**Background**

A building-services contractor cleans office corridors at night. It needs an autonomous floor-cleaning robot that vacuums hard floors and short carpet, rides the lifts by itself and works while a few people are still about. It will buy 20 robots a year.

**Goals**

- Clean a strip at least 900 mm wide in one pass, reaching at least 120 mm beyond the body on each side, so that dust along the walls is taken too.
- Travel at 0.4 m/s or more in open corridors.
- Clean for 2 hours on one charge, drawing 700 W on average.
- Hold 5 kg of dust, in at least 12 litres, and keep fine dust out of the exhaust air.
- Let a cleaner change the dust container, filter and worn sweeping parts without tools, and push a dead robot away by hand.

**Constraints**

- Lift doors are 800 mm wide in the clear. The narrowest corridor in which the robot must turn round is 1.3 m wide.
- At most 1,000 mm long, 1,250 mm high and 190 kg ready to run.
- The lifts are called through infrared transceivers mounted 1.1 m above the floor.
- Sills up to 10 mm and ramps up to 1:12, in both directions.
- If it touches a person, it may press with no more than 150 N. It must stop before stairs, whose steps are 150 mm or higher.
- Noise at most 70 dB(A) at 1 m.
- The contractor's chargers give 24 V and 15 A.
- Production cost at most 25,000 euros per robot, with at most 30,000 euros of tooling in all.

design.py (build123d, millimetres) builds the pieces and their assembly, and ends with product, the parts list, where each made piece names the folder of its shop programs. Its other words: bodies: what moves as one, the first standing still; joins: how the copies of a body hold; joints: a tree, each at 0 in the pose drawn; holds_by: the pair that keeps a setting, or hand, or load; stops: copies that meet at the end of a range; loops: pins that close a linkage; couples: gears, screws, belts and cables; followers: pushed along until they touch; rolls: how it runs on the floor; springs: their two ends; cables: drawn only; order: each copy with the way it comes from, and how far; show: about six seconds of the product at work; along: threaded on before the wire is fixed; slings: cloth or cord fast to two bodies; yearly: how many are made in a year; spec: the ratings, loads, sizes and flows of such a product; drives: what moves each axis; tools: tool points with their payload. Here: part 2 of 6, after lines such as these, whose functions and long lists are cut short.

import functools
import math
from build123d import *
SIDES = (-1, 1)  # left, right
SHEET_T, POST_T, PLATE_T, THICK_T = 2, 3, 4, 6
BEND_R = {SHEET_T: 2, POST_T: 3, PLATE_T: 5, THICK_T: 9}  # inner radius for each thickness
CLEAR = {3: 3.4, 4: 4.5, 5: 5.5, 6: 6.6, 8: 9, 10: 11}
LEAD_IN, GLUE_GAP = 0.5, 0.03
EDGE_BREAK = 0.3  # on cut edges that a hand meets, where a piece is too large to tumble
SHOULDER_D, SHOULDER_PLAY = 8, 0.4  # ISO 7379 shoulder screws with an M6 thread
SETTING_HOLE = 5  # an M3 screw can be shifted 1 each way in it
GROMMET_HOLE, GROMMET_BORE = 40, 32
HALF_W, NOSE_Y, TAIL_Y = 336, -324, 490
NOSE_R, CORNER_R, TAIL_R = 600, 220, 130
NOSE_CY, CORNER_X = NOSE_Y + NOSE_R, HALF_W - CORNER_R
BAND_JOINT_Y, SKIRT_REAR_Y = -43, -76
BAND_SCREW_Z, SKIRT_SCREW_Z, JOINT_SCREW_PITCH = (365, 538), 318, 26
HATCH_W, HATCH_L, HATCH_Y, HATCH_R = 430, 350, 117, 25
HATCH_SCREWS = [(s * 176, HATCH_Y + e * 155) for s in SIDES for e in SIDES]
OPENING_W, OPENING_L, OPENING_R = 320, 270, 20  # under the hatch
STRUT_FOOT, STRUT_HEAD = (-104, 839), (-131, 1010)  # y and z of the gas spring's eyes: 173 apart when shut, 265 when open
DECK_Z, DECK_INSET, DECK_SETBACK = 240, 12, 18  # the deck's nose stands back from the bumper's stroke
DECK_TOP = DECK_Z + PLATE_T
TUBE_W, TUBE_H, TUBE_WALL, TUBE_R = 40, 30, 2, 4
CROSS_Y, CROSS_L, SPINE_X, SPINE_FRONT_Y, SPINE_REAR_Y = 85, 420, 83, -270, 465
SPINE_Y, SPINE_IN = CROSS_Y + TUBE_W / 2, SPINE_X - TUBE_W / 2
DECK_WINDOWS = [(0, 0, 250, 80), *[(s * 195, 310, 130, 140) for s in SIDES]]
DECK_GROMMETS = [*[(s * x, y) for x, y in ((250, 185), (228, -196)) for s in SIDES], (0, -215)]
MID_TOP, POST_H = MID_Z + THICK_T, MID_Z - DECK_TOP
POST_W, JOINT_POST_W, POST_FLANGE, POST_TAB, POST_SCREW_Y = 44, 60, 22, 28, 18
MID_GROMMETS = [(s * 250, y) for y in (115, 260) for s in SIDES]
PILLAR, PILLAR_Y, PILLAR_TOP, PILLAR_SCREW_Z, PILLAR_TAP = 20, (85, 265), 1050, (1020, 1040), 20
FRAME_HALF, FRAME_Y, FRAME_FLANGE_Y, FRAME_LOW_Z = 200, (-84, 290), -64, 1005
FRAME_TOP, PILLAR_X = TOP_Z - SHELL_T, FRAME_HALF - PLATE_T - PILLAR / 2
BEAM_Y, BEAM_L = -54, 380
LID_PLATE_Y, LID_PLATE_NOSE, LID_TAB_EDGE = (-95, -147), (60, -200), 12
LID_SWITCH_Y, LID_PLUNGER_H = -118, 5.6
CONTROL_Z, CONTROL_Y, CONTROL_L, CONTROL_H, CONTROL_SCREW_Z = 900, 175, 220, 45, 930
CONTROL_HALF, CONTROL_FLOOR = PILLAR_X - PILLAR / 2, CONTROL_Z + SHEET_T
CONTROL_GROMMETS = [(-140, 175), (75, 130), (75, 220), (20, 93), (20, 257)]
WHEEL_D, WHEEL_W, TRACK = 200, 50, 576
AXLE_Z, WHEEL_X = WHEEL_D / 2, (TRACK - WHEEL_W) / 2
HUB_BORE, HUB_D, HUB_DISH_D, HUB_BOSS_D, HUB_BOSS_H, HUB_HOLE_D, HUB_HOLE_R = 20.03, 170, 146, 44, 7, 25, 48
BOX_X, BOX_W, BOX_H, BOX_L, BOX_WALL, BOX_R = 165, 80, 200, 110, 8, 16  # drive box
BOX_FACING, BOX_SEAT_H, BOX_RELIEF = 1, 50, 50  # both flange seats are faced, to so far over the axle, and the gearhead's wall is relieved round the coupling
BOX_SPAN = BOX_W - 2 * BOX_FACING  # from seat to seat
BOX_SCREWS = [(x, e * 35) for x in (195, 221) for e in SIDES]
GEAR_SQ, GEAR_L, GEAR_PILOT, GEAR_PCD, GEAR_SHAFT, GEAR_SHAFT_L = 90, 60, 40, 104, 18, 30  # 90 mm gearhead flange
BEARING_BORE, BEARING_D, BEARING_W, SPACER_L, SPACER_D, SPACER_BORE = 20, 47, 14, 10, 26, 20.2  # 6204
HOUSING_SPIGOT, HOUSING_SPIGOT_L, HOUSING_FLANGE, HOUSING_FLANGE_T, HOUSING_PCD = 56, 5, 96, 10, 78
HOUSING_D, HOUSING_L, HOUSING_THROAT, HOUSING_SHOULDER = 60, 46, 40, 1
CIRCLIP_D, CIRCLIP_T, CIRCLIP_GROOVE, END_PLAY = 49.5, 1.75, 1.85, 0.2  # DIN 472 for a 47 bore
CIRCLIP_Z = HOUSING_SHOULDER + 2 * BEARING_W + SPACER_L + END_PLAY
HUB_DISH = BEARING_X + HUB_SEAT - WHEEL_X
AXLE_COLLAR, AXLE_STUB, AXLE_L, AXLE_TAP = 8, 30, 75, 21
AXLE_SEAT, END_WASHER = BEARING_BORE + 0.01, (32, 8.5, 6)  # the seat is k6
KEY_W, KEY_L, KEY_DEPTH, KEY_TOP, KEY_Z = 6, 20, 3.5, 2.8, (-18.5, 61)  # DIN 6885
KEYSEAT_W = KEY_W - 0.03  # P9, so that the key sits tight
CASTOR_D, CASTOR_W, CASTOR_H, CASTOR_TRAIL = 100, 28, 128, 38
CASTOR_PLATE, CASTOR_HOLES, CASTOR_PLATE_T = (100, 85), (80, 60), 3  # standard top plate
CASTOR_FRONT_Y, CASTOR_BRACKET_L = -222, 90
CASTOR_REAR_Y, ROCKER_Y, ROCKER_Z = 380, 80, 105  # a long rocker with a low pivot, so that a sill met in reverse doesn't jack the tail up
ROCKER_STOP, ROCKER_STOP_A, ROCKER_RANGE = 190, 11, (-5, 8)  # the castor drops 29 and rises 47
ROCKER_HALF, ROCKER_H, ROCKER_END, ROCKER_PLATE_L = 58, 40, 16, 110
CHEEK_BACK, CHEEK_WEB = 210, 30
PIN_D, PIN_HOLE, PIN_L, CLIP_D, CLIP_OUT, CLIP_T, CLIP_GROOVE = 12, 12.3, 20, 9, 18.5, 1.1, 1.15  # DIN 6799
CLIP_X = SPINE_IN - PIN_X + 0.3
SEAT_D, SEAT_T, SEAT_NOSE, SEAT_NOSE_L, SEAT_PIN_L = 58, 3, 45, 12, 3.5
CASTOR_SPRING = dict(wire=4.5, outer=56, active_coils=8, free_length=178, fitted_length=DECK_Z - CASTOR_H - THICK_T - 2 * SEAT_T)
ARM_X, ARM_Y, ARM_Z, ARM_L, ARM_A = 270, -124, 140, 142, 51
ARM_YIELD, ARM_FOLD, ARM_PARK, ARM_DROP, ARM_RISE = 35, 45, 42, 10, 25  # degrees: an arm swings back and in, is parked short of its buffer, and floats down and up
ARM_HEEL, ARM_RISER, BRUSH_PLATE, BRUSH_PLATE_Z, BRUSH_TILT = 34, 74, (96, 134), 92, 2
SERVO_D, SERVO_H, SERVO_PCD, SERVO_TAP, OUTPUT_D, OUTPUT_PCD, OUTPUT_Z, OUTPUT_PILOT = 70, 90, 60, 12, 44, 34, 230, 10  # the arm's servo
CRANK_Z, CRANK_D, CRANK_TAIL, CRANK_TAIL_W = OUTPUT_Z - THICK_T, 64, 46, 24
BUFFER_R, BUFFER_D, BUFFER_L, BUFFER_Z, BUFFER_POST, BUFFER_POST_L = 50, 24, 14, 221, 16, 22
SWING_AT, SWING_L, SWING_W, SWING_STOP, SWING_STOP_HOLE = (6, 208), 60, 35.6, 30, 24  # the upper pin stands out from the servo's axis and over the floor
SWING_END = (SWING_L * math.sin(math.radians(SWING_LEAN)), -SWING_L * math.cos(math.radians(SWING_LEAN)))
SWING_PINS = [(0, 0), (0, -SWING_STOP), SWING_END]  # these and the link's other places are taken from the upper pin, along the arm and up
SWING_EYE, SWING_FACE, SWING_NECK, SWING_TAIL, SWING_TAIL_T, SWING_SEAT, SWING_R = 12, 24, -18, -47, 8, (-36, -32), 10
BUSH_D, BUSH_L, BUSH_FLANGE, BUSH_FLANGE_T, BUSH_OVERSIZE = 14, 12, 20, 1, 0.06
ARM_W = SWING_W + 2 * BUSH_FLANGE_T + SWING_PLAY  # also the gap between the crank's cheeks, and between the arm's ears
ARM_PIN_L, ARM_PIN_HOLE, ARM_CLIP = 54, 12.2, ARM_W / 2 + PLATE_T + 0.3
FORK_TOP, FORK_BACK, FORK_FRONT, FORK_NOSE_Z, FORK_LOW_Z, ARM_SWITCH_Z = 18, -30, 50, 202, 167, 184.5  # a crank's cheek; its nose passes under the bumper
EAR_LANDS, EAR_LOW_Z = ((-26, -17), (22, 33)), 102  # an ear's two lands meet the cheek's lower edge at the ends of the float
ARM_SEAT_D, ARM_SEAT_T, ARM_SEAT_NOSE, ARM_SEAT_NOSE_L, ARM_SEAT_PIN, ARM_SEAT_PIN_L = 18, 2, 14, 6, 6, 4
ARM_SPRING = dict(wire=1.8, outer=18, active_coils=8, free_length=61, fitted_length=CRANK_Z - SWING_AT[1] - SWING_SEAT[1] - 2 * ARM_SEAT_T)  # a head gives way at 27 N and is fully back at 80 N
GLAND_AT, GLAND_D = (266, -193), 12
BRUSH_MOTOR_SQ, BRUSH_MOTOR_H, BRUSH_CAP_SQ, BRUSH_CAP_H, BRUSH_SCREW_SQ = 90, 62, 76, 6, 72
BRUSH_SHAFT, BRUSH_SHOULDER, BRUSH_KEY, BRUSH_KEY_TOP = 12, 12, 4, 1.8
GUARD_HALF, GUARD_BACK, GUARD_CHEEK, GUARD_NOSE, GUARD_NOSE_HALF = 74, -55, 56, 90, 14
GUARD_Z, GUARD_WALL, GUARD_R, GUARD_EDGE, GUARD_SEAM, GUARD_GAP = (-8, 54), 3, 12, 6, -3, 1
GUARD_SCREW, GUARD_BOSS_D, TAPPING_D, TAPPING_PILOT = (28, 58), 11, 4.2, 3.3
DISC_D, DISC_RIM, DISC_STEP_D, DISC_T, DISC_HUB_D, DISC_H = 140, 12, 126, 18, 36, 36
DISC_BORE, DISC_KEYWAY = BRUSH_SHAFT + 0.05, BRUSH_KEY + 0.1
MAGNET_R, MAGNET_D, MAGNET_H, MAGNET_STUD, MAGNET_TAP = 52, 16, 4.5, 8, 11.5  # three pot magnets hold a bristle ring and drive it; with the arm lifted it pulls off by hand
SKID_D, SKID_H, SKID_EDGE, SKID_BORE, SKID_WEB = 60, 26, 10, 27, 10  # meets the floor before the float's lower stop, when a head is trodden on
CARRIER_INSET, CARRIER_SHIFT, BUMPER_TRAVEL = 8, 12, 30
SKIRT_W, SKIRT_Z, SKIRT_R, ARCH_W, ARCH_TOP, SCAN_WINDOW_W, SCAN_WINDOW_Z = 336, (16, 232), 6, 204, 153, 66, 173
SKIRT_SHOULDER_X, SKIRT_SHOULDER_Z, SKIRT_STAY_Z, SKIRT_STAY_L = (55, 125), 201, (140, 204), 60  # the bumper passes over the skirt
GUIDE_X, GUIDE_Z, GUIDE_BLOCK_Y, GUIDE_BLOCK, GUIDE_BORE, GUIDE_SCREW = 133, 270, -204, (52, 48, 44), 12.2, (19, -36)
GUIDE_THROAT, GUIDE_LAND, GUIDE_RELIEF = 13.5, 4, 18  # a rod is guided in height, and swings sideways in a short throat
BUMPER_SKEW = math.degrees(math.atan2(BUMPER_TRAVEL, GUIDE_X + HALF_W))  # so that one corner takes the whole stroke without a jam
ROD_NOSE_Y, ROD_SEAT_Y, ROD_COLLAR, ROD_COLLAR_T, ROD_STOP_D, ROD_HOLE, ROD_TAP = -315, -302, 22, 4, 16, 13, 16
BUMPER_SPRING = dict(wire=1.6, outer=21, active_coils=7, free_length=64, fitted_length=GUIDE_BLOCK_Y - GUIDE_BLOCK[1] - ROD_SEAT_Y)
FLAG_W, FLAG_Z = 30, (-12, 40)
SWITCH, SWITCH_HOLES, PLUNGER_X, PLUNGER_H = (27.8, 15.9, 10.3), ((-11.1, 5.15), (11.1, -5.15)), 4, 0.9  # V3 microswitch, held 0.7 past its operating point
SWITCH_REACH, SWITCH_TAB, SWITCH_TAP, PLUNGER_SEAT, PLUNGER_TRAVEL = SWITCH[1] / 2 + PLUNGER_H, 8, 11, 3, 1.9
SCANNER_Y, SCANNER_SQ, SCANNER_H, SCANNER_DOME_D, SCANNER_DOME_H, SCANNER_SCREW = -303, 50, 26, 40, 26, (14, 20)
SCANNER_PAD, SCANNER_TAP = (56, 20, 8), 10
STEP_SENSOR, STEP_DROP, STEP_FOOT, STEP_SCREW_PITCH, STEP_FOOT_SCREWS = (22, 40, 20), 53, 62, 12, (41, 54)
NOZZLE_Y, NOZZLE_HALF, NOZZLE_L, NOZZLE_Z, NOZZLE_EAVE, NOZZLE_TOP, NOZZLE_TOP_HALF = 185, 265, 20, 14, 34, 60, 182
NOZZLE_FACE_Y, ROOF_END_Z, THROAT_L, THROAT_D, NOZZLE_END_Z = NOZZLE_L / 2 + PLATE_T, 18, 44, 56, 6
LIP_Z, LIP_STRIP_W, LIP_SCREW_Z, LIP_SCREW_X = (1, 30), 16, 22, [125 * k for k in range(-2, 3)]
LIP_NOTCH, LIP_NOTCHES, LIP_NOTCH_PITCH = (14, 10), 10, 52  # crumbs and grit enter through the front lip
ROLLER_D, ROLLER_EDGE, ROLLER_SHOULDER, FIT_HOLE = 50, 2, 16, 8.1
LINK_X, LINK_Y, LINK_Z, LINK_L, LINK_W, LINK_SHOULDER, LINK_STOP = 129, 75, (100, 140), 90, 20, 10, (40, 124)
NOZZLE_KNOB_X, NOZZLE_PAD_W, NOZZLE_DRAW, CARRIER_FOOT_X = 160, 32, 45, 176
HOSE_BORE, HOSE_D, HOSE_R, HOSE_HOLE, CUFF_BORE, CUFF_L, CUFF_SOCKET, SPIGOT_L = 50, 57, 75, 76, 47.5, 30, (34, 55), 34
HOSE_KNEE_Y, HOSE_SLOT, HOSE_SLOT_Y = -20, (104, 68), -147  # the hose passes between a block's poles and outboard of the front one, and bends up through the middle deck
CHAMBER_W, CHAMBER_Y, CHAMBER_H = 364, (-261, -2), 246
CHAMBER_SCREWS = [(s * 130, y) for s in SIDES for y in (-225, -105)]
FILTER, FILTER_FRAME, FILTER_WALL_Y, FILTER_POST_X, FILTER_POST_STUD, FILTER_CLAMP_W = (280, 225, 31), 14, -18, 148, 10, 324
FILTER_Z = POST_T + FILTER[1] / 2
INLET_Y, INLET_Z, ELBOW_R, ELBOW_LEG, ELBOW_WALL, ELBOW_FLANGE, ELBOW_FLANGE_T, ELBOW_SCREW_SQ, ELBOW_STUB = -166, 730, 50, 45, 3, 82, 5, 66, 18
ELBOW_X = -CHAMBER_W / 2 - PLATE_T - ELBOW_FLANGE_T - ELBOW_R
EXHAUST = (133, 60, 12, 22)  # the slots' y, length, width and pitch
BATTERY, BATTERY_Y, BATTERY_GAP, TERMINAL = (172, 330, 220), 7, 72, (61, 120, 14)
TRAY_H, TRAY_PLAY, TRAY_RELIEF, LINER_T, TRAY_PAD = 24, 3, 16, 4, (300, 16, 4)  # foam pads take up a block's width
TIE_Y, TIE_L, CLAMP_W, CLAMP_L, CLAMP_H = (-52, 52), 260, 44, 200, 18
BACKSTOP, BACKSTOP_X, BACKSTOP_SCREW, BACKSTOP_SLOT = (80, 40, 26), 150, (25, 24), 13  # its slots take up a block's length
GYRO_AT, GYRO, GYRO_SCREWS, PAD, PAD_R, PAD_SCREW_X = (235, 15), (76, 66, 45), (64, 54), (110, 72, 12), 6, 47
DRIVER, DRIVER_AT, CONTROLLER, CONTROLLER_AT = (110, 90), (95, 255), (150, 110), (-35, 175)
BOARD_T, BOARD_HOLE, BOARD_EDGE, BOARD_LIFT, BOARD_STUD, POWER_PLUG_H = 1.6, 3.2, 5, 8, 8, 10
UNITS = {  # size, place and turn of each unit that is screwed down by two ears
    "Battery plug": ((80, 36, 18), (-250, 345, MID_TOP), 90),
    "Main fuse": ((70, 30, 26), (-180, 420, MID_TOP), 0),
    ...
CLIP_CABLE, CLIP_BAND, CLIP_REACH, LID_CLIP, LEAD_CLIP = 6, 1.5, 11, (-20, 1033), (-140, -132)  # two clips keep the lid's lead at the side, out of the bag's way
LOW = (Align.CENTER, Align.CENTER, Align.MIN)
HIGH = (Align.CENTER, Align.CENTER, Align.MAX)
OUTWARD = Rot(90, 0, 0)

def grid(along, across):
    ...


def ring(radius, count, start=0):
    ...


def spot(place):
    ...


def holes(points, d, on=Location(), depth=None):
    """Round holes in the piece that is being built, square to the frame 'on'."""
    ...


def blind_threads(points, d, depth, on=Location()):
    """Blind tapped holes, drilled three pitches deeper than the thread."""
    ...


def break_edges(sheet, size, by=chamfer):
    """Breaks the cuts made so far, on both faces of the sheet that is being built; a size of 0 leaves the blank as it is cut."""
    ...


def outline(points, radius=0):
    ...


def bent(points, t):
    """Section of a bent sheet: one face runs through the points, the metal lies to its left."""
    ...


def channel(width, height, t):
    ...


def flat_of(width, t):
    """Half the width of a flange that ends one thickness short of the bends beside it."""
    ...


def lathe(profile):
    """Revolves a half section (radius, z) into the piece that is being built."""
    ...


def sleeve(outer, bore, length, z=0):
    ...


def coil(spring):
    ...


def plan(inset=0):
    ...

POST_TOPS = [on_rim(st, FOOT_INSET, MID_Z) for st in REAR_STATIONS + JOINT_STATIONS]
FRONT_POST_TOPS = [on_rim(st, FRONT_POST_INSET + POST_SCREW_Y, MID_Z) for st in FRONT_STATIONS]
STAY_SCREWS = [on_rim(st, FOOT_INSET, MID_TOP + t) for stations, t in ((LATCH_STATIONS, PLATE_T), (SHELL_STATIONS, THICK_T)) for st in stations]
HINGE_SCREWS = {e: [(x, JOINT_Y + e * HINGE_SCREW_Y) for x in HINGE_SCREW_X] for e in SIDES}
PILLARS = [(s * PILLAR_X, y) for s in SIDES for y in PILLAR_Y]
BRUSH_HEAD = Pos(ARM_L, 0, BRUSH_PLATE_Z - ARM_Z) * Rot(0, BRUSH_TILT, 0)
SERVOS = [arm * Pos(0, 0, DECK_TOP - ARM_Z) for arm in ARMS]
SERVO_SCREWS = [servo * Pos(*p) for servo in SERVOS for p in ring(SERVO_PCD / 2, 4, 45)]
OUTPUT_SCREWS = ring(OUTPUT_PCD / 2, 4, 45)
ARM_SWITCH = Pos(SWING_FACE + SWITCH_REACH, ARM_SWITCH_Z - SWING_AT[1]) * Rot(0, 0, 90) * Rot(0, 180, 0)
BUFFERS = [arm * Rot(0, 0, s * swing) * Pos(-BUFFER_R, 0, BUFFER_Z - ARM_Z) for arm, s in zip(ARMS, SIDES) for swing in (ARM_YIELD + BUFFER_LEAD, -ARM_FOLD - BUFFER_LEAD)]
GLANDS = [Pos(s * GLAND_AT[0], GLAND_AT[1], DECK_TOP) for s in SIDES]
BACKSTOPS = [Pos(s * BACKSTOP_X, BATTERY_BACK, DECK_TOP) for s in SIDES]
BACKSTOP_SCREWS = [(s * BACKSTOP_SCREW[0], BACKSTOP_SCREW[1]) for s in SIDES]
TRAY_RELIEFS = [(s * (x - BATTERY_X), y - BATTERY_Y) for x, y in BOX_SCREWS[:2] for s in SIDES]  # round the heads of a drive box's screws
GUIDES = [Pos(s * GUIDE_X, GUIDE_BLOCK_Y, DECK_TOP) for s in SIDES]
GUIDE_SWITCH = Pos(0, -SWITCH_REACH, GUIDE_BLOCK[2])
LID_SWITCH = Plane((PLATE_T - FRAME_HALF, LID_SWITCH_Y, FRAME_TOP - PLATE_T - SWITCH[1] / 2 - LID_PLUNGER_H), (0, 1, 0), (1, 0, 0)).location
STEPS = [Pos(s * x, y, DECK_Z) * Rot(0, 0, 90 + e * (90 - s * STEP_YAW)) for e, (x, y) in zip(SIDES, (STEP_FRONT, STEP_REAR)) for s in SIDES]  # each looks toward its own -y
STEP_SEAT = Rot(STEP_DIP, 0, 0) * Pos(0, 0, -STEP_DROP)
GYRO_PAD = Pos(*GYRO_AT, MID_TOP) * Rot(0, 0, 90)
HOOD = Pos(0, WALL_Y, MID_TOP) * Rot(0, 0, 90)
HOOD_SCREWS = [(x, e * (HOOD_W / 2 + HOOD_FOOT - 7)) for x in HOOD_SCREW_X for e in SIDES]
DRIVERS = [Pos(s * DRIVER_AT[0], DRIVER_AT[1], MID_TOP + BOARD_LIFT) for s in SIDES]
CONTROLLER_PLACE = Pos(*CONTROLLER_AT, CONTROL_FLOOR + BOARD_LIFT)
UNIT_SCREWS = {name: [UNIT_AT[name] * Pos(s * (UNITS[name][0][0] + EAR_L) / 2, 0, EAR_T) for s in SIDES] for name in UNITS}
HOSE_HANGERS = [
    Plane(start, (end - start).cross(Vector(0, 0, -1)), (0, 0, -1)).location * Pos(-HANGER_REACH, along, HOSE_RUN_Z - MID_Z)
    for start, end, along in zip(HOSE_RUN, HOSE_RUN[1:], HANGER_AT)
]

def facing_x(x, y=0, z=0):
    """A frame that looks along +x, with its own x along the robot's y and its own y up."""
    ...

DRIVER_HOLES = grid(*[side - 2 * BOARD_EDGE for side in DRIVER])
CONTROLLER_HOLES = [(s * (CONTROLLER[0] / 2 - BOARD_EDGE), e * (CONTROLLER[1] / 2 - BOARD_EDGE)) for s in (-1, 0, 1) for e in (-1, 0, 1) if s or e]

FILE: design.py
def make_front_skirt(edge_break=EDGE_BREAK):
    """Rolled to the nose; its upper edge follows the bumper's lower one."""
    radius = NOSE_R - DECK_INSET + POST_T
    with BuildPart() as skirt:
        with BuildSketch(Plane((0, NOSE_CY, SKIRT_Z[0]))):
            Circle(radius)
            Circle(radius - POST_T, mode=Mode.SUBTRACT)
            spread = SKIRT_W / 2 / math.sqrt(radius**2 - SKIRT_W**2 / 4)
            Polygon((0, 0), (-2 * radius * spread, -2 * radius), (2 * radius * spread, -2 * radius), align=None, mode=Mode.INTERSECT)
        extrude(amount=SKIRT_Z[1] - SKIRT_Z[0])
        with BuildSketch(Plane.XZ):
            with Locations((0, ARCH_TOP - ARCH_W)):
                SlotOverall(2 * ARCH_W, ARCH_W, rotation=90)
            with Locations((0, SKIRT_Z[1])):
                RectangleRounded(SCAN_WINDOW_W, 2 * (SKIRT_Z[1] - SCAN_WINDOW_Z), 6)
            for s in SIDES:
                inner, outer, edge = s * SKIRT_SHOULDER_X[0], s * SKIRT_SHOULDER_X[1], s * SKIRT_W
                add(outline([(inner, SKIRT_Z[1]), (outer, SKIRT_SHOULDER_Z), (edge, SKIRT_SHOULDER_Z), (edge, SKIRT_Z[1])]))
        extrude(amount=-2 * NOSE_Y, mode=Mode.SUBTRACT)
        fillet(skirt.edges().group_by(Axis.Z)[0].filter_by(GeomType.LINE), SKIRT_R)
        break_edges(skirt, edge_break, by=fillet)
    return skirt.part


def make_skirt_stay():
    """Reaches from the flank of a front spine to the skirt, under the bumper's stroke."""
    front = NOSE_CY - math.sqrt((NOSE_R - DECK_INSET) ** 2 - (SPINE_X + TUBE_W / 2 + PLATE_T) ** 2)
    (low, high), back = SKIRT_STAY_Z, SPINE_FRONT_Y + SKIRT_STAY_L
    with BuildPart() as stay:
        extrude(outline([(front, low), (back, DECK_Z - TUBE_H), (back, DECK_Z), (SPINE_FRONT_Y, DECK_Z), (SPINE_FRONT_Y, high), (front, high)]), PLATE_T / 2, both=True)
    return stay.part


def guide_rod_profile():
    """From the tail, where the flag is screwed on, to the nose that is welded into the carrier."""
    seat, nose = GUIDE_BLOCK_Y - ROD_SEAT_Y, GUIDE_BLOCK_Y - ROD_NOSE_Y
    stop, r = GUIDE_BLOCK[1] + BUMPER_TRAVEL, PIN_D / 2
    return [(r - LEAD_IN, 0), (r, LEAD_IN), (r, stop), (ROD_STOP_D / 2, stop), (ROD_STOP_D / 2, seat), (ROD_COLLAR / 2, seat), (ROD_COLLAR / 2, seat + ROD_COLLAR_T), (r, seat + ROD_COLLAR_T), (r, nose - LEAD_IN), (r - LEAD_IN, nose)]


def make_guide_rod():
    profile = guide_rod_profile()
    with BuildPart() as rod:
        lathe([(0, 0), *profile, (0, profile[-1][1])])
        blind_threads([(0, 0)], 6, ROD_TAP)
    return rod.part


def make_guide_block():
    with BuildPart() as block:
        Box(*GUIDE_BLOCK, align=(Align.CENTER, Align.MAX, Align.MIN))
        throat = Plane(Pos(0, -GUIDE_BLOCK[1] / 2, GUIDE_Z - DECK_TOP) * OUTWARD)
        with BuildSketch(throat):
            SlotOverall(GUIDE_THROAT, GUIDE_BORE)
        extrude(amount=GUIDE_LAND / 2, both=True, mode=Mode.SUBTRACT)
        for s in SIDES:
            with BuildSketch(throat.offset(s * GUIDE_LAND / 2)):
                SlotOverall(GUIDE_RELIEF, GUIDE_BORE)
            extrude(amount=s * GUIDE_BLOCK[1], mode=Mode.SUBTRACT)
        holes([(s * GUIDE_SCREW[0], GUIDE_SCREW[1]) for s in SIDES], CLEAR[5])
        blind_threads(SWITCH_HOLES, 3, SWITCH_TAP, GUIDE_SWITCH)
    return block.part


def make_bumper_flag():
    with BuildPart() as flag:
        with BuildSketch():
            with Locations((0, sum(FLAG_Z) / 2)):
                RectangleRounded(FLAG_W, FLAG_Z[1] - FLAG_Z[0], 4)
        extrude(amount=-PLATE_T)
        holes([(0, 0)], CLEAR[6])
    return flag.part


def make_sensor_bracket():
    """Its leg leans back, so that the sensor on it looks ahead and down."""
    end = (STEP_SEAT * Pos(0, 0, -STEP_SCREW_PITCH)).position
    with BuildPart() as bracket:
        extrude(Plane.YZ * bent([(STEP_FOOT, 0), (0, 0), (end.Y, end.Z)], PLATE_T), STEP_SENSOR[0] / 2, both=True)
        holes([(0, y) for y in STEP_FOOT_SCREWS], CLEAR[4], depth=2 * PLATE_T)
        holes([(0, e * STEP_SCREW_PITCH / 2) for e in SIDES], CLEAR[3], STEP_SEAT * OUTWARD, 2 * PLATE_T)
    return bracket.part


def make_scanner_pad():
    with BuildPart() as pad:
        with BuildSketch():
            RectangleRounded(*SCANNER_PAD[:2], 4)
        extrude(amount=SCANNER_PAD[2])
        holes([(s * SCANNER_SCREW[0], 0) for s in SIDES], CLEAR[3])
    return pad.part


# ---------------------------------------------------------------- Chassis and frame


def skewed(side):
    """How the bumper has moved when a blow on that corner has used its stroke; the far rod stays in its place."""
    pivot = Pos(-side * GUIDE_X, GUIDE_BLOCK_Y - GUIDE_BLOCK[1] / 2)
    return pivot * Rot(0, 0, side * BUMPER_SKEW) * pivot.inverse()


def end_room(side):
    """What an end of the skewed bumper takes from the deck's flank."""
    with BuildSketch() as taken:
        with Locations((side * HALF_W, SKIRT_REAR_Y)):
            Rectangle(HALF_W / 2, CORNER_R, align=(Align.CENTER, Align.MAX))
        add(plan(DECK_INSET).moved(skewed(side) * Pos(0, -CARRIER_SHIFT)), mode=Mode.SUBTRACT)
    return taken.sketch


def make_deck(edge_break=EDGE_BREAK):
    with BuildPart() as deck:
        with BuildSketch() as blank:
            add(plan(DECK_INSET))
            add(plan(DECK_INSET).moved(Pos(0, DECK_SETBACK)), mode=Mode.INTERSECT)
            add([end_room(s) for s in SIDES], mode=Mode.SUBTRACT)
            fillet(blank.vertices().filter_by_position(Axis.Y, SKIRT_REAR_Y - 1, SKIRT_REAR_Y + 1), PLATE_T / 2)
            for x, y, w, l in DECK_WINDOWS:
                with Locations((x, y)):
                    RectangleRounded(w, l, 20, mode=Mode.SUBTRACT)
        extrude(amount=PLATE_T)
        holes([(0, NOZZLE_Y)], HOSE_HOLE)
        break_edges(deck, edge_break)
        holes(DECK_GROMMETS, GROMMET_HOLE)
        holes([(0, CASTOR_REAR_Y)], PIN_HOLE)
        holes([spot(at) for at in SERVOS], OUTPUT_D + 2)
        holes([spot(at) for at in SERVO_SCREWS], CLEAR[4])
        holes([spot(at) for at in GLANDS], GLAND_D + 0.4)
        holes([(s * x, y) for s in SIDES for x, y in BOX_SCREWS], CLEAR[8])
        holes([(s * SCANNER_SCREW[0], SCANNER_Y + SCANNER_SCREW[1]) for s in SIDES], CLEAR[3])
        holes([(0, y) for y in TIE_Y], CLEAR[6])
        holes([spot(at) for at in BUFFERS], BUFFER_POST + 0.2)
        holes([spot(at * Pos(*p)) for at in BACKSTOPS for p in BACKSTOP_SCREWS], 6)
        holes([spot(guide * Pos(s * GUIDE_SCREW[0], GUIDE_SCREW[1])) for guide in GUIDES for s in SIDES], CLEAR[5] + 1)  # the blocks are set to the rods
        holes([spot(step * Pos(0, y)) for step in STEPS for y in STEP_FOOT_SCREWS], 4)
    return deck.part


def box_section(w, h, wall, r, length):
    with BuildPart() as tube:
        with BuildSketch(Plane.YZ):
            RectangleRounded(w, h, r)
            RectangleRounded(w - 2 * wall, h - 2 * wall, r - wall, mode=Mode.SUBTRACT)
        extrude(amount=length / 2, both=True)
    return tube.part


def make_cross_tube():
    return box_section(TUBE_W, TUBE_H, TUBE_WALL, TUBE_R, CROSS_L)


def make_front_spine():
    return box_section(TUBE_W, TUBE_H, TUBE_WALL, TUBE_R, -SPINE_Y - SPINE_FRONT_Y)


def make_rear_spine():
    return box_section(TUBE_W, TUBE_H, TUBE_WALL, TUBE_R, SPINE_REAR_Y - SPINE_Y)


def make_castor_bracket():
    with BuildPart() as bracket:
        extrude(Plane.XZ * channel(2 * SPINE_IN, DECK_Z - CASTOR_H, PLATE_T), CASTOR_BRACKET_L / 2, both=True)
        holes(grid(*CASTOR_HOLES), CLEAR[8])
    return bracket.part


def make_rocker_cheek():
    """Origin on the pivot; it reaches under the cross tube and up the spine's inner side."""
    top, tube, knee = DECK_Z - ROCKER_Z, DECK_Z - TUBE_H - ROCKER_Z, SPINE_Y - ROCKER_Y
    spare = math.degrees((PIN_HOLE - PIN_D) / 2 / ROCKER_STOP)
    with BuildPart() as cheek:
        with BuildSketch():
            Polygon((-ROCKER_END, tube), (-ROCKER_END, -ROCKER_END), (CHEEK_BACK, 0), (CHEEK_BACK, top), (knee, top), (knee, tube), align=None)
            fillet(vertices().sort_by(Axis.Y)[:2], 10)
            with BuildLine(mode=Mode.PRIVATE):
                swing = CenterArc((0, 0), ROCKER_STOP, ROCKER_STOP_A + ROCKER_RANGE[0] + spare, ROCKER_RANGE[1] - ROCKER_RANGE[0] - 2 * spare)
            SlotArc(swing, PIN_HOLE, mode=Mode.SUBTRACT)
            with Locations((CHEEK_WEB, CHEEK_WEB / 2)):
                RectangleRounded(ROCKER_STOP - 2 * CHEEK_WEB - PIN_D, tube - CHEEK_WEB / 2, 20, align=(Align.MIN, Align.MIN), mode=Mode.SUBTRACT)
        extrude(amount=PLATE_T / 2, both=True)
        holes([(0, 0)], PIN_HOLE)
    return cheek.part


def make_link_hanger():
    top, half = DECK_Z - TUBE_H, TUBE_W / 2 - TUBE_R
    front, back = LINK_Y - 13, LINK_Y + LINK_STOP[0] + 12
    with BuildPart() as hanger:
        with BuildSketch():
            Polygon((front, LINK_Z[0] - 13), (back, LINK_Z[0] - 13), (back, LINK_Z[1]), (CROSS_Y + half, top), (CROSS_Y - half, top), (front, LINK_Z[1] + 13), align=None)
            fillet(vertices().group_by(Axis.Y)[0], 10)
        extrude(amount=PLATE_T / 2, both=True)
        holes([(LINK_Y, z) for z in LINK_Z] + [(LINK_Y + LINK_STOP[0], LINK_STOP[1])], 6)
    return hanger.part


def post(width, columns):
    with BuildPart() as part:
        extrude(channel(width, POST_FLANGE, POST_T), POST_H - BEND_R[POST_T] - 2 * POST_T, dir=(0, 0, 1))
        extrude(Plane.YZ * bent([(POST_TAB, POST_H), (0, POST_H), (0, 0)], POST_T), flat_of(width, POST_T), both=True)
        holes([(0, POST_SCREW_Y)], CLEAR[5], Pos(0, 0, POST_H), 2 * POST_T)
        holes([(x, z - DECK_TOP) for x in columns for z in (SKIRT_SCREW_Z, *BAND_SCREW_Z)], CLEAR[4], OUTWARD, 2 * POST_T)
    return part.part


def make_post():
    return post(POST_W, [0])


def make_joint_post():
    return post(JOINT_POST_W, [s * JOINT_SCREW_PITCH / 2 for s in SIDES])


def pan(width, length, height):
    with BuildPart() as part:
        extrude(Plane.XZ * channel(width, height, SHEET_T), flat_of(length, SHEET_T), both=True)
        extrude(Plane.YZ * channel(length, height, SHEET_T), flat_of(width, SHEET_T), both=True)
    return part.part


def make_battery_tray():
    """Open toward the tail."""
    width, front, back = BATTERY[0] + 2 * (TRAY_PLAY + SHEET_T), -BATTERY[1] / 2 - SHEET_T, BATTERY[1] / 2 - TRAY_PLAY
    sides_from = front + BEND_R[SHEET_T] + 2 * SHEET_T
    with BuildPart() as tray:
        extrude(Plane.XZ.offset(-back) * channel(width, TRAY_H, SHEET_T), back - sides_from, dir=(0, -1, 0))
        extrude(Plane.YZ * bent([(front, TRAY_H), (front, 0), (0, 0)], SHEET_T), flat_of(width, SHEET_T), both=True)
        holes(TRAY_RELIEFS, TRAY_RELIEF)
    return tray.part


def make_tray_liner():
    """A block slides on it, clear of the screw heads in the deck."""
    with BuildPart() as liner:
        with BuildSketch():
            RectangleRounded(BATTERY[0], BATTERY[1] - 2 * TRAY_PLAY, 6)
        extrude(amount=LINER_T)
        holes(TRAY_RELIEFS, TRAY_RELIEF)
    return liner.part


def make_battery_stop():
    width, foot, height = BACKSTOP
    with BuildPart() as stop:
        extrude(Plane.YZ * bent([(0, height), (0, 0), (foot, 0)], POST_T), width / 2, both=True)
        with BuildSketch():
            with Locations(*BACKSTOP_SCREWS):
                SlotOverall(BACKSTOP_SLOT, CLEAR[6], rotation=90)
        extrude(amount=POST_T, mode=Mode.SUBTRACT)
    return stop.part


def make_battery_clamp():
    """Lies across both blocks."""
    with BuildPart() as bar:
        extrude(Plane.YZ * channel(CLAMP_W, CLAMP_H, POST_T), CLAMP_L / 2, both=True)
        holes([(0, 0)], CLEAR[6] + 1)
    return bar.part


def make_middle_deck():
    with BuildPart() as deck:
        with BuildSketch():
            add(plan(DECK_INSET))
            with Locations((0, EXHAUST[0])):
                with GridLocations(EXHAUST[3], 0, 7, 1):
                    SlotOverall(EXHAUST[1], EXHAUST[2], rotation=90, mode=Mode.SUBTRACT)
            with Locations((ELBOW_X, HOSE_SLOT_Y)):
                SlotOverall(*HOSE_SLOT, rotation=90, mode=Mode.SUBTRACT)
        extrude(amount=THICK_T)
        holes(MID_GROMMETS, GROMMET_HOLE)
        holes(PILLARS, CLEAR[8])
        holes([spot(at) for at in POST_TOPS], CLEAR[5] + 1)
        holes([spot(at) for at in STAY_SCREWS + FRONT_POST_TOPS + HOSE_HANGERS], 5)
        holes(CHAMBER_SCREWS + [spot(GYRO_PAD * Pos(s * PAD_SCREW_X, 0)) for s in SIDES], 5)
        holes([spot(HOOD * Pos(*p)) for p in HOOD_SCREWS], 4)
        holes([spot(at) for name in UNITS if name != "Safety relay" for at in UNIT_SCREWS[name]], 4)
        holes([spot(at * Pos(*p)) for at in DRIVERS for p in DRIVER_HOLES], 3)
    return deck.part


def make_pillar():
    with BuildPart() as pillar:
        Box(PILLAR, PILLAR, PILLAR_TOP - MID_TOP, align=LOW)
        blind_threads([(0, 0)], 8, PILLAR_TAP)
        holes([(0, z - MID_TOP) for z in (*PILLAR_SCREW_Z, CONTROL_SCREW_Z)], 5, facing_x(0))
    return pillar.part


def make_top_frame():
    """Carries the rear shell and the hinge; one flange holds the gas spring, the other the lid switch."""
    front, back = FRAME_Y
    bend = PLATE_T + BEND_R[PLATE_T]
    low, eye = FRAME_LOW_Z - FRAME_TOP, (STRUT_FOOT[0], STRUT_FOOT[1] - FRAME_TOP)
    with BuildPart() as frame:
        extrude(Plane.XZ.offset(-back) * bent([(FRAME_HALF, low), (FRAME_HALF, 0), (-FRAME_HALF, 0), (-FRAME_HALF, low)], PLATE_T), back - FRAME_FLANGE_Y, dir=(0, -1, 0))
        with Locations((0, front, 0)):
            Box(2 * (FRAME_HALF - bend), FRAME_FLANGE_Y - front, PLATE_T, align=(Align.CENTER, Align.MIN, Align.MAX))
        with BuildSketch(Plane.YZ.offset(FRAME_HALF)):
            nose, heel = eye[0] - LID_TAB_EDGE, eye[1] - LID_TAB_EDGE
            Polygon((FRAME_FLANGE_Y, low), (FRAME_FLANGE_Y, low - 40), (nose, eye[1] + LID_TAB_EDGE), (nose, heel), (FRAME_FLANGE_Y, heel), (PILLAR_Y[0] + PILLAR, low), align=None)
            fillet(vertices().sort_by(Axis.Y)[:4], 10)
        extrude(amount=-PLATE_T, mode=Mode.ADD)
        with BuildSketch(Plane.YZ.offset(-FRAME_HALF)):
            Polygon((LID_SWITCH_Y - 18, -bend + 2), (LID_SWITCH_Y - 18, -3 * bend), (FRAME_FLANGE_Y, low), (FRAME_FLANGE_Y, -2 * bend), (front - 10, -2 * bend), (front - 10, -bend + 2), align=None)
        extrude(amount=PLATE_T)
        with BuildSketch(Plane((0, HATCH_Y, 0))):
            RectangleRounded(OPENING_W, OPENING_L, OPENING_R)
        extrude(amount=-PLATE_T, mode=Mode.SUBTRACT)
        holes(HINGE_SCREWS[1] + HATCH_SCREWS, 4)
        holes([(y, z - FRAME_TOP) for y in PILLAR_Y for z in PILLAR_SCREW_Z], CLEAR[5], facing_x(0))
        holes([eye], 6, facing_x(0))
        holes([(LID_CLIP[0], LID_CLIP[1] - FRAME_TOP)], 4, facing_x(-FRAME_HALF), 2 * PLATE_T)
        holes(SWITCH_HOLES, SETTING_HOLE, Pos(0, 0, -FRAME_TOP) * LID_SWITCH, 2 * PLATE_T)
    return frame.part


def make_hinge_beam():
    """Stiffens the top frame between the hinge and the hatch."""
    return box_section(PILLAR, PILLAR, TUBE_WALL, TUBE_R, BEAM_L)


def make_control_box():
    back = Pos(0, -CONTROL_Y)
    with BuildPart() as box:
        add(pan(2 * CONTROL_HALF, CONTROL_L, CONTROL_H))
        holes([(y - CONTROL_Y, CONTROL_SCREW_Z - CONTROL_Z) for y in PILLAR_Y], CLEAR[5], facing_x(0))
        holes(CONTROL_GROMMETS, GROMMET_HOLE, back)
        holes([spot(CONTROLLER_PLACE * Pos(*p)) for p in CONTROLLER_HOLES], CLEAR[3], back)
        holes([spot(at) for at in UNIT_SCREWS["Safety relay"]], CLEAR[4], back)
    return box.part


def make_gyro_pad():
    with BuildPart() as pad:
        with BuildSketch():
            RectangleRounded(PAD[0], PAD[1], PAD_R)
        extrude(amount=PAD[2])
        holes(grid(*GYRO_SCREWS), 4)
        holes([(s * PAD_SCREW_X, 0) for s in SIDES], CLEAR[5])
    return pad.part


def board(size, screws):
    with BuildPart() as laminate:
        Box(*size, BOARD_T, align=LOW)
        holes(screws, BOARD_HOLE)
    return laminate.part


def make_controller_board():
    return board(CONTROLLER, CONTROLLER_HOLES)


def make_wheel_driver_board():
    return board(DRIVER, DRIVER_HOLES)


# ---------------------------------------------------------------- Wheel drives


def make_drive_box():
    """A length of hollow section; z is the wheel's axis, from the gearhead's face outward."""
    middle = DECK_Z - AXLE_Z - BOX_H / 2
    with BuildPart() as box:
        add(box_section(BOX_H, BOX_W, BOX_WALL, BOX_R, BOX_L).moved(Pos(0, middle, BOX_SPAN / 2)))
        with Locations((0, BOX_SEAT_H, -BOX_FACING), (0, BOX_SEAT_H, BOX_SPAN)):
            Box(BOX_L, BOX_H, BOX_FACING, align=(Align.CENTER, Align.MAX, Align.MIN), mode=Mode.SUBTRACT)
        holes([(0, 0)], GEAR_PILOT, depth=2 * BOX_WALL)
        holes([(0, 0)], BOX_RELIEF, Pos(0, 0, BOX_WALL - BOX_FACING), BOX_FACING)
        holes([(0, 0)], HOUSING_SPIGOT, Pos(0, 0, BOX_SPAN), 2 * BOX_WALL)
        holes(ring(GEAR_PCD / 2, 4, 45), 8, depth=2 * BOX_WALL)
        holes(ring(HOUSING_PCD / 2, 4, 45), 6, Pos(0, 0, BOX_SPAN), 2 * BOX_WALL)
        holes([(y, BOX_X - x) for x, y in BOX_SCREWS], 8, Pos(0, middle + BOX_H / 2) * Rot(-90, 0, 0), 2 * BOX_WALL)
    return box.part

def make_bearing_housing():
    spigot, flange, barrel, bore = HOUSING_SPIGOT / 2 - 0.02, HOUSING_FLANGE / 2, HOUSING_D / 2, BEARING_D / 2
    with BuildPart() as housing:
        lathe([
            (HOUSING_THROAT / 2, -HOUSING_SPIGOT_L), (spigot - LEAD_IN, -HOUSING_SPIGOT_L), (spigot, LEAD_IN - HOUSING_SPIGOT_L), (spigot, 0), (flange, 0),
            (flange, HOUSING_FLANGE_T), (barrel, HOUSING_FLANGE_T), (barrel, HOUSING_L - LEAD_IN), (barrel - LEAD_IN, HOUSING_L), (bore + LEAD_IN, HOUSING_L),
            (bore, HOUSING_L - LEAD_IN), (bore, HOUSING_SHOULDER), (HOUSING_THROAT / 2, HOUSING_SHOULDER),
        ])
        with Locations((0, 0, CIRCLIP_Z)):
            Cylinder(CIRCLIP_D / 2, CIRCLIP_GROOVE, align=LOW, mode=Mode.SUBTRACT)
        holes(ring(HOUSING_PCD / 2, 4, 45), CLEAR[6])
    return housing.part


def make_axle():
    stub, collar, seat = GEAR_SHAFT / 2, SPACER_D / 2, AXLE_SEAT / 2
    with BuildPart() as axle:
        lathe([
            (0, -AXLE_STUB), (stub - LEAD_IN, -AXLE_STUB), (stub, LEAD_IN - AXLE_STUB), (stub, -AXLE_COLLAR), (collar, -AXLE_COLLAR), (collar, 0),
            (seat, 0), (seat, AXLE_L - LEAD_IN), (seat - LEAD_IN, AXLE_L), (0, AXLE_L),
        ])
        for z, radius in zip(KEY_Z, (stub, BEARING_BORE / 2)):
            with BuildSketch(Plane((radius - KEY_DEPTH, 0, z), (0, 0, 1), (1, 0, 0))):
                SlotOverall(KEY_L, KEYSEAT_W)
            extrude(amount=KEY_W, mode=Mode.SUBTRACT)
        blind_threads([(0, 0)], 8, AXLE_TAP, Pos(0, 0, AXLE_L))
    return axle.part


def make_bearing_spacer():
    return sleeve(SPACER_D, SPACER_BORE, SPACER_L)


def make_wheel_washer():
    """Thick enough to clamp hub, spacers and inner rings without dishing."""
    with BuildPart() as washer:
        add(sleeve(*END_WASHER))
        chamfer(washer.edges().filter_by(GeomType.CIRCLE).group_by(Axis.Z)[-1].sort_by(SortBy.RADIUS)[-1], 2 * LEAD_IN)
    return washer.part


def make_wheel_hub():
    bore, dish, rim, boss, end = HUB_BORE / 2, HUB_DISH_D / 2, HUB_D / 2, HUB_BOSS_D / 2, WHEEL_W + HUB_BOSS_H
    with BuildPart() as hub:
        lathe([
            (dish + LEAD_IN, 0), (rim, 0), (rim, WHEEL_W), (boss, WHEEL_W), (boss, end - LEAD_IN), (boss - LEAD_IN, end), (bore + LEAD_IN, end), (bore, end - LEAD_IN),
            (bore, HUB_DISH + LEAD_IN), (bore + LEAD_IN, HUB_DISH), (dish, HUB_DISH), (dish, LEAD_IN),
        ])
        Box(BEARING_BORE / 2 + KEY_TOP, KEY_W, end, align=(Align.MIN, Align.CENTER, Align.MIN), mode=Mode.SUBTRACT)
        holes(ring(HUB_HOLE_R, 6, 30), HUB_HOLE_D)
        chamfer([e for e in hub.edges().filter_by(GeomType.CIRCLE) if abs(e.radius - HUB_HOLE_D / 2) < 0.01], LEAD_IN)
    return hub.part


def make_tyre():
    with BuildPart() as tyre:
        add(sleeve(WHEEL_D, HUB_D, WHEEL_W))
        fillet([e for e in tyre.edges().filter_by(GeomType.CIRCLE) if e.radius > HUB_D / 2 + 1], 5)
    return tyre.part


# ---------------------------------------------------------------- Rear castor rocker


ROCKER_PIN_AT = [(0, 0), *ring(ROCKER_STOP, 1, ROCKER_STOP_A)]


def make_rocker(edge_break=EDGE_BREAK):
    """One of the rocker's two arms; origin on the pivot."""
    floor, castor, (y, z) = CASTOR_H - ROCKER_Z, CASTOR_REAR_Y - ROCKER_Y, ROCKER_PIN_AT[1]
    back = castor + ROCKER_PLATE_L / 2
    with BuildPart() as arm:
        with BuildSketch():
            add(outline([(-ROCKER_END, -ROCKER_END), (0, -ROCKER_END), (castor - ROCKER_PLATE_L / 2, floor), (back, floor), (back, floor + ROCKER_H / 2), (y, z + ROCKER_H / 2), (-ROCKER_END, ROCKER_END)]))
            fillet(vertices().group_by(Axis.X)[0], 10)
        extrude(amount=PLATE_T / 2, both=True)
        break_edges(arm, edge_break)
        holes(ROCKER_PIN_AT, PIN_HOLE)
    return arm.part


def make_rocker_plate():
    with BuildPart() as plate:
        Box(2 * (ROCKER_HALF - PLATE_T), ROCKER_PLATE_L, THICK_T, align=LOW)
        holes(grid(*CASTOR_HOLES[::-1]), CLEAR[8])
        holes([(0, 0)], PIN_HOLE)
    return plate.part


def clipped_pin(length, clip):
    """A pin with a groove for a clip so far from its middle, each way."""
    with BuildPart() as pin:
        Cylinder(PIN_D / 2, length)
        chamfer(pin.edges().filter_by(GeomType.CIRCLE), LEAD_IN)
        for z in (clip, -clip - CLIP_GROOVE):
            add(sleeve(2 * PIN_D, CLIP_D, CLIP_GROOVE, z), mode=Mode.SUBTRACT)
    return pin.part


def make_rocker_pin():
    return clipped_pin(PIN_L, CLIP_X)


def spring_seat(d, t, nose_d, nose_l, pin_d, pin_l):
    nose, top = nose_d / 2, t + nose_l
    with BuildPart() as seat:
        lathe([(0, -pin_l), (pin_d / 2, -pin_l), (pin_d / 2, 0), (d / 2, 0), (d / 2, t), (nose, t), (nose, top - 2), (nose - 2, top), (0, top)])
    return seat.part


def make_spring_seat():
    return spring_seat(SEAT_D, SEAT_T, SEAT_NOSE, SEAT_NOSE_L, PIN_D, SEAT_PIN_L)


def make_castor_spring():
    return coil(CASTOR_SPRING)


def make_bumper_spring():
    return coil(BUMPER_SPRING)


def make_arm_spring():
    return coil(ARM_SPRING)


# ---------------------------------------------------------------- Side brushes


def make_brush_arm():
    """A cranked strip from between the ears down to the plate under the gearmotor, which dips toward its nose."""
    near = (BRUSH_HEAD * Pos(0, 0, -THICK_T)).position
    knee = near.Z + (near.X - ARM_RISER) * math.tan(math.radians(BRUSH_TILT))
    with BuildPart() as arm:
        extrude(Plane.XZ * bent([(ARM_HEEL, 0), (ARM_RISER, 0), (ARM_RISER, knee), (near.X, near.Z)], THICK_T), ARM_W / 2, both=True)
        with BuildSketch(Plane(BRUSH_HEAD)):
            RectangleRounded(*BRUSH_PLATE, 10)
        extrude(amount=-THICK_T)
        holes([(0, 0)], GEAR_PILOT + 0.4, BRUSH_HEAD)
        holes(grid(BRUSH_SCREW_SQ, BRUSH_SCREW_SQ), CLEAR[6], BRUSH_HEAD)
        holes(grid(2 * GUARD_SCREW[0], 2 * GUARD_SCREW[1]), CLEAR[4] + 0.5, BRUSH_HEAD)
    return arm.part


def make_arm_ear():
    """Origin on the link's lower pin. The two ears hinge the arm there, and brace its riser."""
    out, up = SWING_AT[0] + SWING_END[0], SWING_AT[1] + SWING_END[1]
    lands = [spot(Rot(0, 0, turn) * Pos(along, FORK_LOW_Z - up)) for turn, land in zip((ARM_DROP, -ARM_RISE), EAR_LANDS) for along in land]
    front, top, low = ARM_RISER + THICK_T - out, ARM_Z + THICK_T - up, EAR_LOW_Z - up
    with BuildPart() as ear:
        with BuildSketch():
            add(outline([*lands, (front, top), (front, low), (front - 2 * THICK_T, low), (-SWING_EYE / 2, -SWING_EYE - 1)]))
            fillet([vertices().sort_by_distance(at)[0] for at in ((front, top), (0, -SWING_EYE))], BEND_R[THICK_T] + THICK_T)
            fillet([vertices().sort_by_distance(at)[0] for at in (lands[0], (front, low))], 2)
        extrude(amount=PLATE_T / 2, both=True)
        holes([(0, 0)], ARM_PIN_HOLE)
    return ear.part


def make_arm_crank():
    """Its tail carries the link's spring, and meets the buffers at the ends of the swing."""
    with BuildPart() as crank:
        with BuildSketch():
            Circle(CRANK_D / 2)
            with Locations((-CRANK_TAIL / 2, 0)):
                SlotCenterToCenter(CRANK_TAIL, CRANK_TAIL_W)
            fillet(vertices().filter_by_position(Axis.X, -CRANK_D / 2, 0), THICK_T)
        extrude(amount=THICK_T)
        holes([(0, 0)], OUTPUT_PILOT + 0.1)
        holes(OUTPUT_SCREWS, CLEAR[4])
        holes([(SWING_AT[0] + SWING_SEAT[0], 0)], ARM_SEAT_PIN + 0.1)
    return crank.part


def make_crank_cheek():
    """Origin on the link's upper pin."""
    corners = [(-FORK_TOP, CRANK_Z), (FORK_BACK, FORK_NOSE_Z), (FORK_BACK, FORK_LOW_Z), (FORK_FRONT, FORK_LOW_Z), (FORK_FRONT, FORK_NOSE_Z), (-FORK_BACK, FORK_NOSE_Z), (FORK_TOP, CRANK_Z)]
    with BuildPart() as cheek:
        with BuildSketch():
            add(outline([(out - SWING_AT[0], up - SWING_AT[1]) for out, up in corners]))
            fillet(vertices().sort_by(Axis.Y)[:-2], 3)
        extrude(amount=PLATE_T / 2, both=True)
        holes(SWING_PINS[:2], ARM_PIN_HOLE)
        holes(SWITCH_HOLES, CLEAR[3], ARM_SWITCH)
    return cheek.part


SWING_BORES = [(0, 0), SWING_END]
SWING_WINDOW = tuple(v * SWING_STOP / SWING_L for v in SWING_END)


def arm_link_plan():
    """The front face holds the switches in, and the tail takes the spring."""
    foot, seat = SWING_END[1] - SWING_EYE, SWING_SEAT[1]
    with BuildSketch() as section:
        add(outline([
            (-SWING_EYE, SWING_EYE - 1), (SWING_NECK, seat), (SWING_TAIL, seat), (SWING_TAIL, seat - SWING_TAIL_T), (-SWING_EYE, seat - SWING_TAIL_T),
            (0, foot), (SWING_FACE, foot), (SWING_FACE, -SWING_EYE), (SWING_FACE / 3, SWING_EYE - 1),
        ]))
        fillet(vertices().sort_by(Axis.X)[2:], SWING_R)
        fillet(vertices().group_by(Axis.X)[0], 2)
    return section.sketch


def make_arm_link():
    """Origin on the upper pin, as it rests. The stop pin passes through its window, and ends its swing both ways."""
    with BuildPart() as link:
        extrude(arm_link_plan(), SWING_W / 2, both=True)
        holes(SWING_BORES, BUSH_D)
        chamfer([e for e in link.edges().filter_by(GeomType.CIRCLE) if abs(e.radius - BUSH_D / 2) < 0.01], LEAD_IN)
        holes([SWING_WINDOW], SWING_STOP_HOLE)
        holes([(0, 0)], ARM_SEAT_PIN + 0.1, Pos(*SWING_SEAT) * Rot(-90, 0, 0), SWING_TAIL_T + 1)
    return link.part


def make_arm_pin():
    return clipped_pin(ARM_PIN_L, ARM_CLIP)


def make_arm_spring_seat():
    return spring_seat(ARM_SEAT_D, ARM_SEAT_T, ARM_SEAT_NOSE, ARM_SEAT_NOSE_L, ARM_SEAT_PIN, ARM_SEAT_PIN_L)


def make_buffer_post():
    """Stands in a hole of the deck, and is welded on both sides of it."""
    with BuildPart() as post:
        Cylinder(BUFFER_POST / 2, BUFFER_POST_L, align=LOW)
    return post.part


def guard_plan(inset):
    half, back, nose = GUARD_HALF - inset, GUARD_BACK + inset, GUARD_NOSE - inset
    cheek, tip = GUARD_CHEEK - inset / 2, GUARD_NOSE_HALF - inset / 4
    return outline([(back, -half), (cheek, -half), (nose, -tip), (nose, tip), (cheek, half), (back, half)], GUARD_R - inset)


def guard(keep):
    """The cover round a brush motor; keep is 1 for the nose and -1 for the back."""
    low, top = GUARD_Z
    with BuildPart() as part:
        extrude(Plane.XY.offset(low) * guard_plan(0), top - low)
        fillet(part.edges().group_by(Axis.Z)[-1], GUARD_EDGE)
        extrude(Plane.XY.offset(low) * guard_plan(GUARD_WALL), top - low - GUARD_WALL, mode=Mode.SUBTRACT)
        with BuildSketch():
            with Locations(*grid(2 * GUARD_SCREW[0], 2 * GUARD_SCREW[1])):
                Circle(GUARD_BOSS_D / 2)
            with Locations(*grid(2 * GUARD_SCREW[0], GUARD_SCREW[1] + GUARD_HALF)):
                Rectangle(GUARD_WALL, GUARD_HALF - GUARD_SCREW[1] - GUARD_WALL)
        extrude(amount=top - GUARD_WALL)
        with BuildSketch():
            RectangleRounded(BRUSH_MOTOR_SQ + 1, BRUSH_MOTOR_SQ + 1, 6)
        extrude(amount=top, mode=Mode.SUBTRACT)
        with Locations((GUARD_BACK, 0, 1)):
            Box(4 * GUARD_WALL, ARM_W + 4, 2 * GUARD_EDGE, align=HIGH, mode=Mode.SUBTRACT)
        holes(grid(2 * GUARD_SCREW[0], 2 * GUARD_SCREW[1]), TAPPING_PILOT, depth=15)
        split(bisect_by=Plane((GUARD_SEAM + keep * GUARD_GAP / 2, 0, 0), z_dir=(keep, 0, 0)))
    return part.part


def make_guard_nose():
    return guard(1)


def make_guard_back():
    return guard(-1)


def make_brush_disc():
    bore = DISC_BORE / 2
    with BuildPart() as disc:
        lathe([
            (bore, 0), (DISC_D / 2, 0), (DISC_D / 2, DISC_RIM), (DISC_STEP_D / 2, DISC_RIM), (DISC_STEP_D / 2, DISC_T), (DISC_HUB_D / 2, DISC_T),
            (DISC_HUB_D / 2, DISC_H), (bore + LEAD_IN, DISC_H), (bore, DISC_H - LEAD_IN),
        ])
        Box(BRUSH_SHAFT / 2 + BRUSH_KEY_TOP, DISC_KEYWAY, DISC_H, align=(Align.MIN, Align.CENTER, Align.MIN), mode=Mode.SUBTRACT)
        blind_threads(ring(MAGNET_R, 3), 5, MAGNET_TAP)
    return disc.part


def make_brush_skid():
    rim = SKID_D / 2
    with BuildPart() as skid:
        lathe([(CLEAR[6] / 2, 0), (rim, 0), (rim, SKID_H - SKID_EDGE), (rim - SKID_EDGE, SKID_H), (SKID_BORE / 2, SKID_H), (SKID_BORE / 2, SKID_WEB), (CLEAR[6] / 2, SKID_WEB)])
    return skid.part


# ---------------------------------------------------------------- Nozzle

LIP_SCREWS = [(x, LIP_SCREW_Z) for x in LIP_SCREW_X]
ROOF_RUN = Vector(NOZZLE_HALF - THICK_T - THROAT_L / 2, 0, ROOF_END_Z - NOZZLE_TOP)


def make_nozzle_roof():
    """One half, from the throat down to an end plate."""
    with BuildPart() as roof:
        Box(ROOF_RUN.length, NOZZLE_L, SHEET_T, align=(Align.MIN, Align.CENTER, Align.MAX))
    return roof.part


def make_nozzle_face():
    half = [(NOZZLE_HALF, NOZZLE_Z), (NOZZLE_HALF, NOZZLE_EAVE), (NOZZLE_TOP_HALF, NOZZLE_TOP)]
    with BuildPart() as face:
        extrude(outline(half + [(-x, z) for x, z in half[::-1]]), PLATE_T)
        holes(LIP_SCREWS, 4)
    return face.part


def make_nozzle_end():
    with BuildPart() as end:
        with Locations((0, (NOZZLE_END_Z + NOZZLE_EAVE) / 2)):
            Box(NOZZLE_L, NOZZLE_EAVE - NOZZLE_END_Z, THICK_T, align=HIGH)
        holes([(0, ROLLER_D / 2)], 6)
    return end.part


def make_nozzle_throat():
    with BuildPart() as plate:
        with BuildSketch():
            Circle(THROAT_D / 2)
            SlotOverall(THROAT_L, NOZZLE_L, mode=Mode.SUBTRACT)
        extrude(amount=SHEET_T)
    return plate.part


def make_nozzle_spigot():
    return sleeve(HOSE_BORE, HOSE_BORE - 2 * TUBE_WALL, SPIGOT_L)


def make_nozzle_pad():
    """Lies across the upper edges of both faces, and takes a knob's stud."""
    with BuildPart() as pad:
        with BuildSketch():
            RectangleRounded(NOZZLE_PAD_W, 2 * NOZZLE_FACE_Y, 2)
        extrude(amount=THICK_T)
        holes([(0, 0)], 6)
    return pad.part


def nozzle_carrier(side):
    """Hangs on one pair of links; its foot points outward, and the slot in it opens toward the tail."""
    sole, pivot, edge, back = NOZZLE_TOP + THICK_T, LINK_Y + LINK_L, 13, NOZZLE_Y + NOZZLE_FACE_Y
    inner, top = LINK_X - PLATE_T, LINK_Z[1] + edge
    with BuildPart() as carrier:
        extrude(Plane.XZ.offset(-back) * bent([(inner, top), (inner, sole), (CARRIER_FOOT_X, sole)], PLATE_T), back - pivot + edge, dir=(0, -1, 0))
        extrude(Plane.YZ * outline([(back, LINK_Z[0]), (back, top), (pivot + edge, top)]), CARRIER_FOOT_X, dir=(1, 0, 0), mode=Mode.SUBTRACT)
        fillet(carrier.edges().filter_by(Axis.X).group_by(Axis.Z)[-1], 6)
        with BuildSketch(Plane.XY.offset(sole)):
            with Locations((NOZZLE_KNOB_X, back)):
                SlotCenterToCenter(2 * NOZZLE_FACE_Y, CLEAR[6] + 0.4, rotation=90)
        extrude(amount=PLATE_T, mode=Mode.SUBTRACT)
        holes([(pivot, z) for z in LINK_Z], 6, facing_x(LINK_X), 2 * PLATE_T)
        if side < 0:
            mirror(about=Plane.YZ, mode=Mode.REPLACE)
    return carrier.part


def make_left_nozzle_carrier():
    return nozzle_carrier(-1)


def make_right_nozzle_carrier():
    return nozzle_carrier(1)


def strip(low, high):
    with BuildPart() as part:
        with BuildSketch():
            with Locations((0, (low + high) / 2)):
                RectangleRounded(2 * NOZZLE_HALF, high - low, 2)
        extrude(amount=SHEET_T)
        holes(LIP_SCREWS, CLEAR[4])
    return part.part


def make_nozzle_lip():
    return strip(*LIP_Z)


def make_front_lip():
    with BuildPart() as lip:
        add(strip(*LIP_Z))
        with BuildSketch():
            with GridLocations(LIP_NOTCH_PITCH, 0, LIP_NOTCHES, 1):
                RectangleRounded(LIP_NOTCH[0], 2 * LIP_NOTCH[1], 4)
        extrude(amount=SHEET_T, mode=Mode.SUBTRACT)
    return lip.part


def make_lip_strip():
    return strip(LIP_SCREW_Z - LIP_STRIP_W / 2, LIP_SCREW_Z + LIP_STRIP_W / 2)


def make_nozzle_link():
    with BuildPart() as link:
        with BuildSketch():
            SlotCenterToCenter(LINK_L, LINK_W)
        extrude(amount=(LINK_SHOULDER - SHOULDER_PLAY) / 2, both=True)
        holes([(s * LINK_L / 2, 0) for s in SIDES], FIT_HOLE)
    return link.part


def make_nozzle_roller():
    with BuildPart() as roller:
        add(sleeve(ROLLER_D, FIT_HOLE, ROLLER_SHOULDER - SHOULDER_PLAY))
        chamfer([e for e in roller.edges().filter_by(GeomType.CIRCLE) if e.radius > FIT_HOLE], ROLLER_EDGE)
    return roller.part


# ---------------------------------------------------------------- Filter box and silencer


def make_filter_box():
    """Front and floor."""
    front, back = CHAMBER_Y
    with BuildPart() as box:
        extrude(Plane.YZ * bent([(front, CHAMBER_H), (front, 0), (back, 0)], POST_T), CHAMBER_W / 2, both=True)
        holes(CHAMBER_SCREWS, CLEAR[5] + 0.5)
    return box.part


def wall(left, right, low=0):
    with BuildPart() as plate:
        with Locations(((left + right) / 2, (low + CHAMBER_H) / 2)):
            Box(right - left, CHAMBER_H - low, PLATE_T, align=LOW)
    return plate.part


def make_side_wall():
    return wall(*CHAMBER_Y)


def make_inlet_wall():
    inlet = Pos(INLET_Y, INLET_Z - MID_TOP)
    with BuildPart() as plate:
        add(wall(*CHAMBER_Y))
        holes([(0, 0)], HOSE_BORE + 0.6, inlet)
        holes(grid(ELBOW_SCREW_SQ, ELBOW_SCREW_SQ), 4, inlet)
    return plate.part


def filter_window():
    with BuildSketch() as window:
        RectangleRounded(FILTER[0] - 2 * FILTER_FRAME, FILTER[1] - 2 * FILTER_FRAME, 10)
    return window.sketch


def make_filter_wall():
    with BuildPart() as plate:
        add(wall(-CHAMBER_W / 2, CHAMBER_W / 2, POST_T))
        extrude(Pos(0, FILTER_Z) * filter_window(), PLATE_T, mode=Mode.SUBTRACT)
        holes([(s * FILTER_POST_X, FILTER_Z) for s in SIDES], 6)
    return plate.part
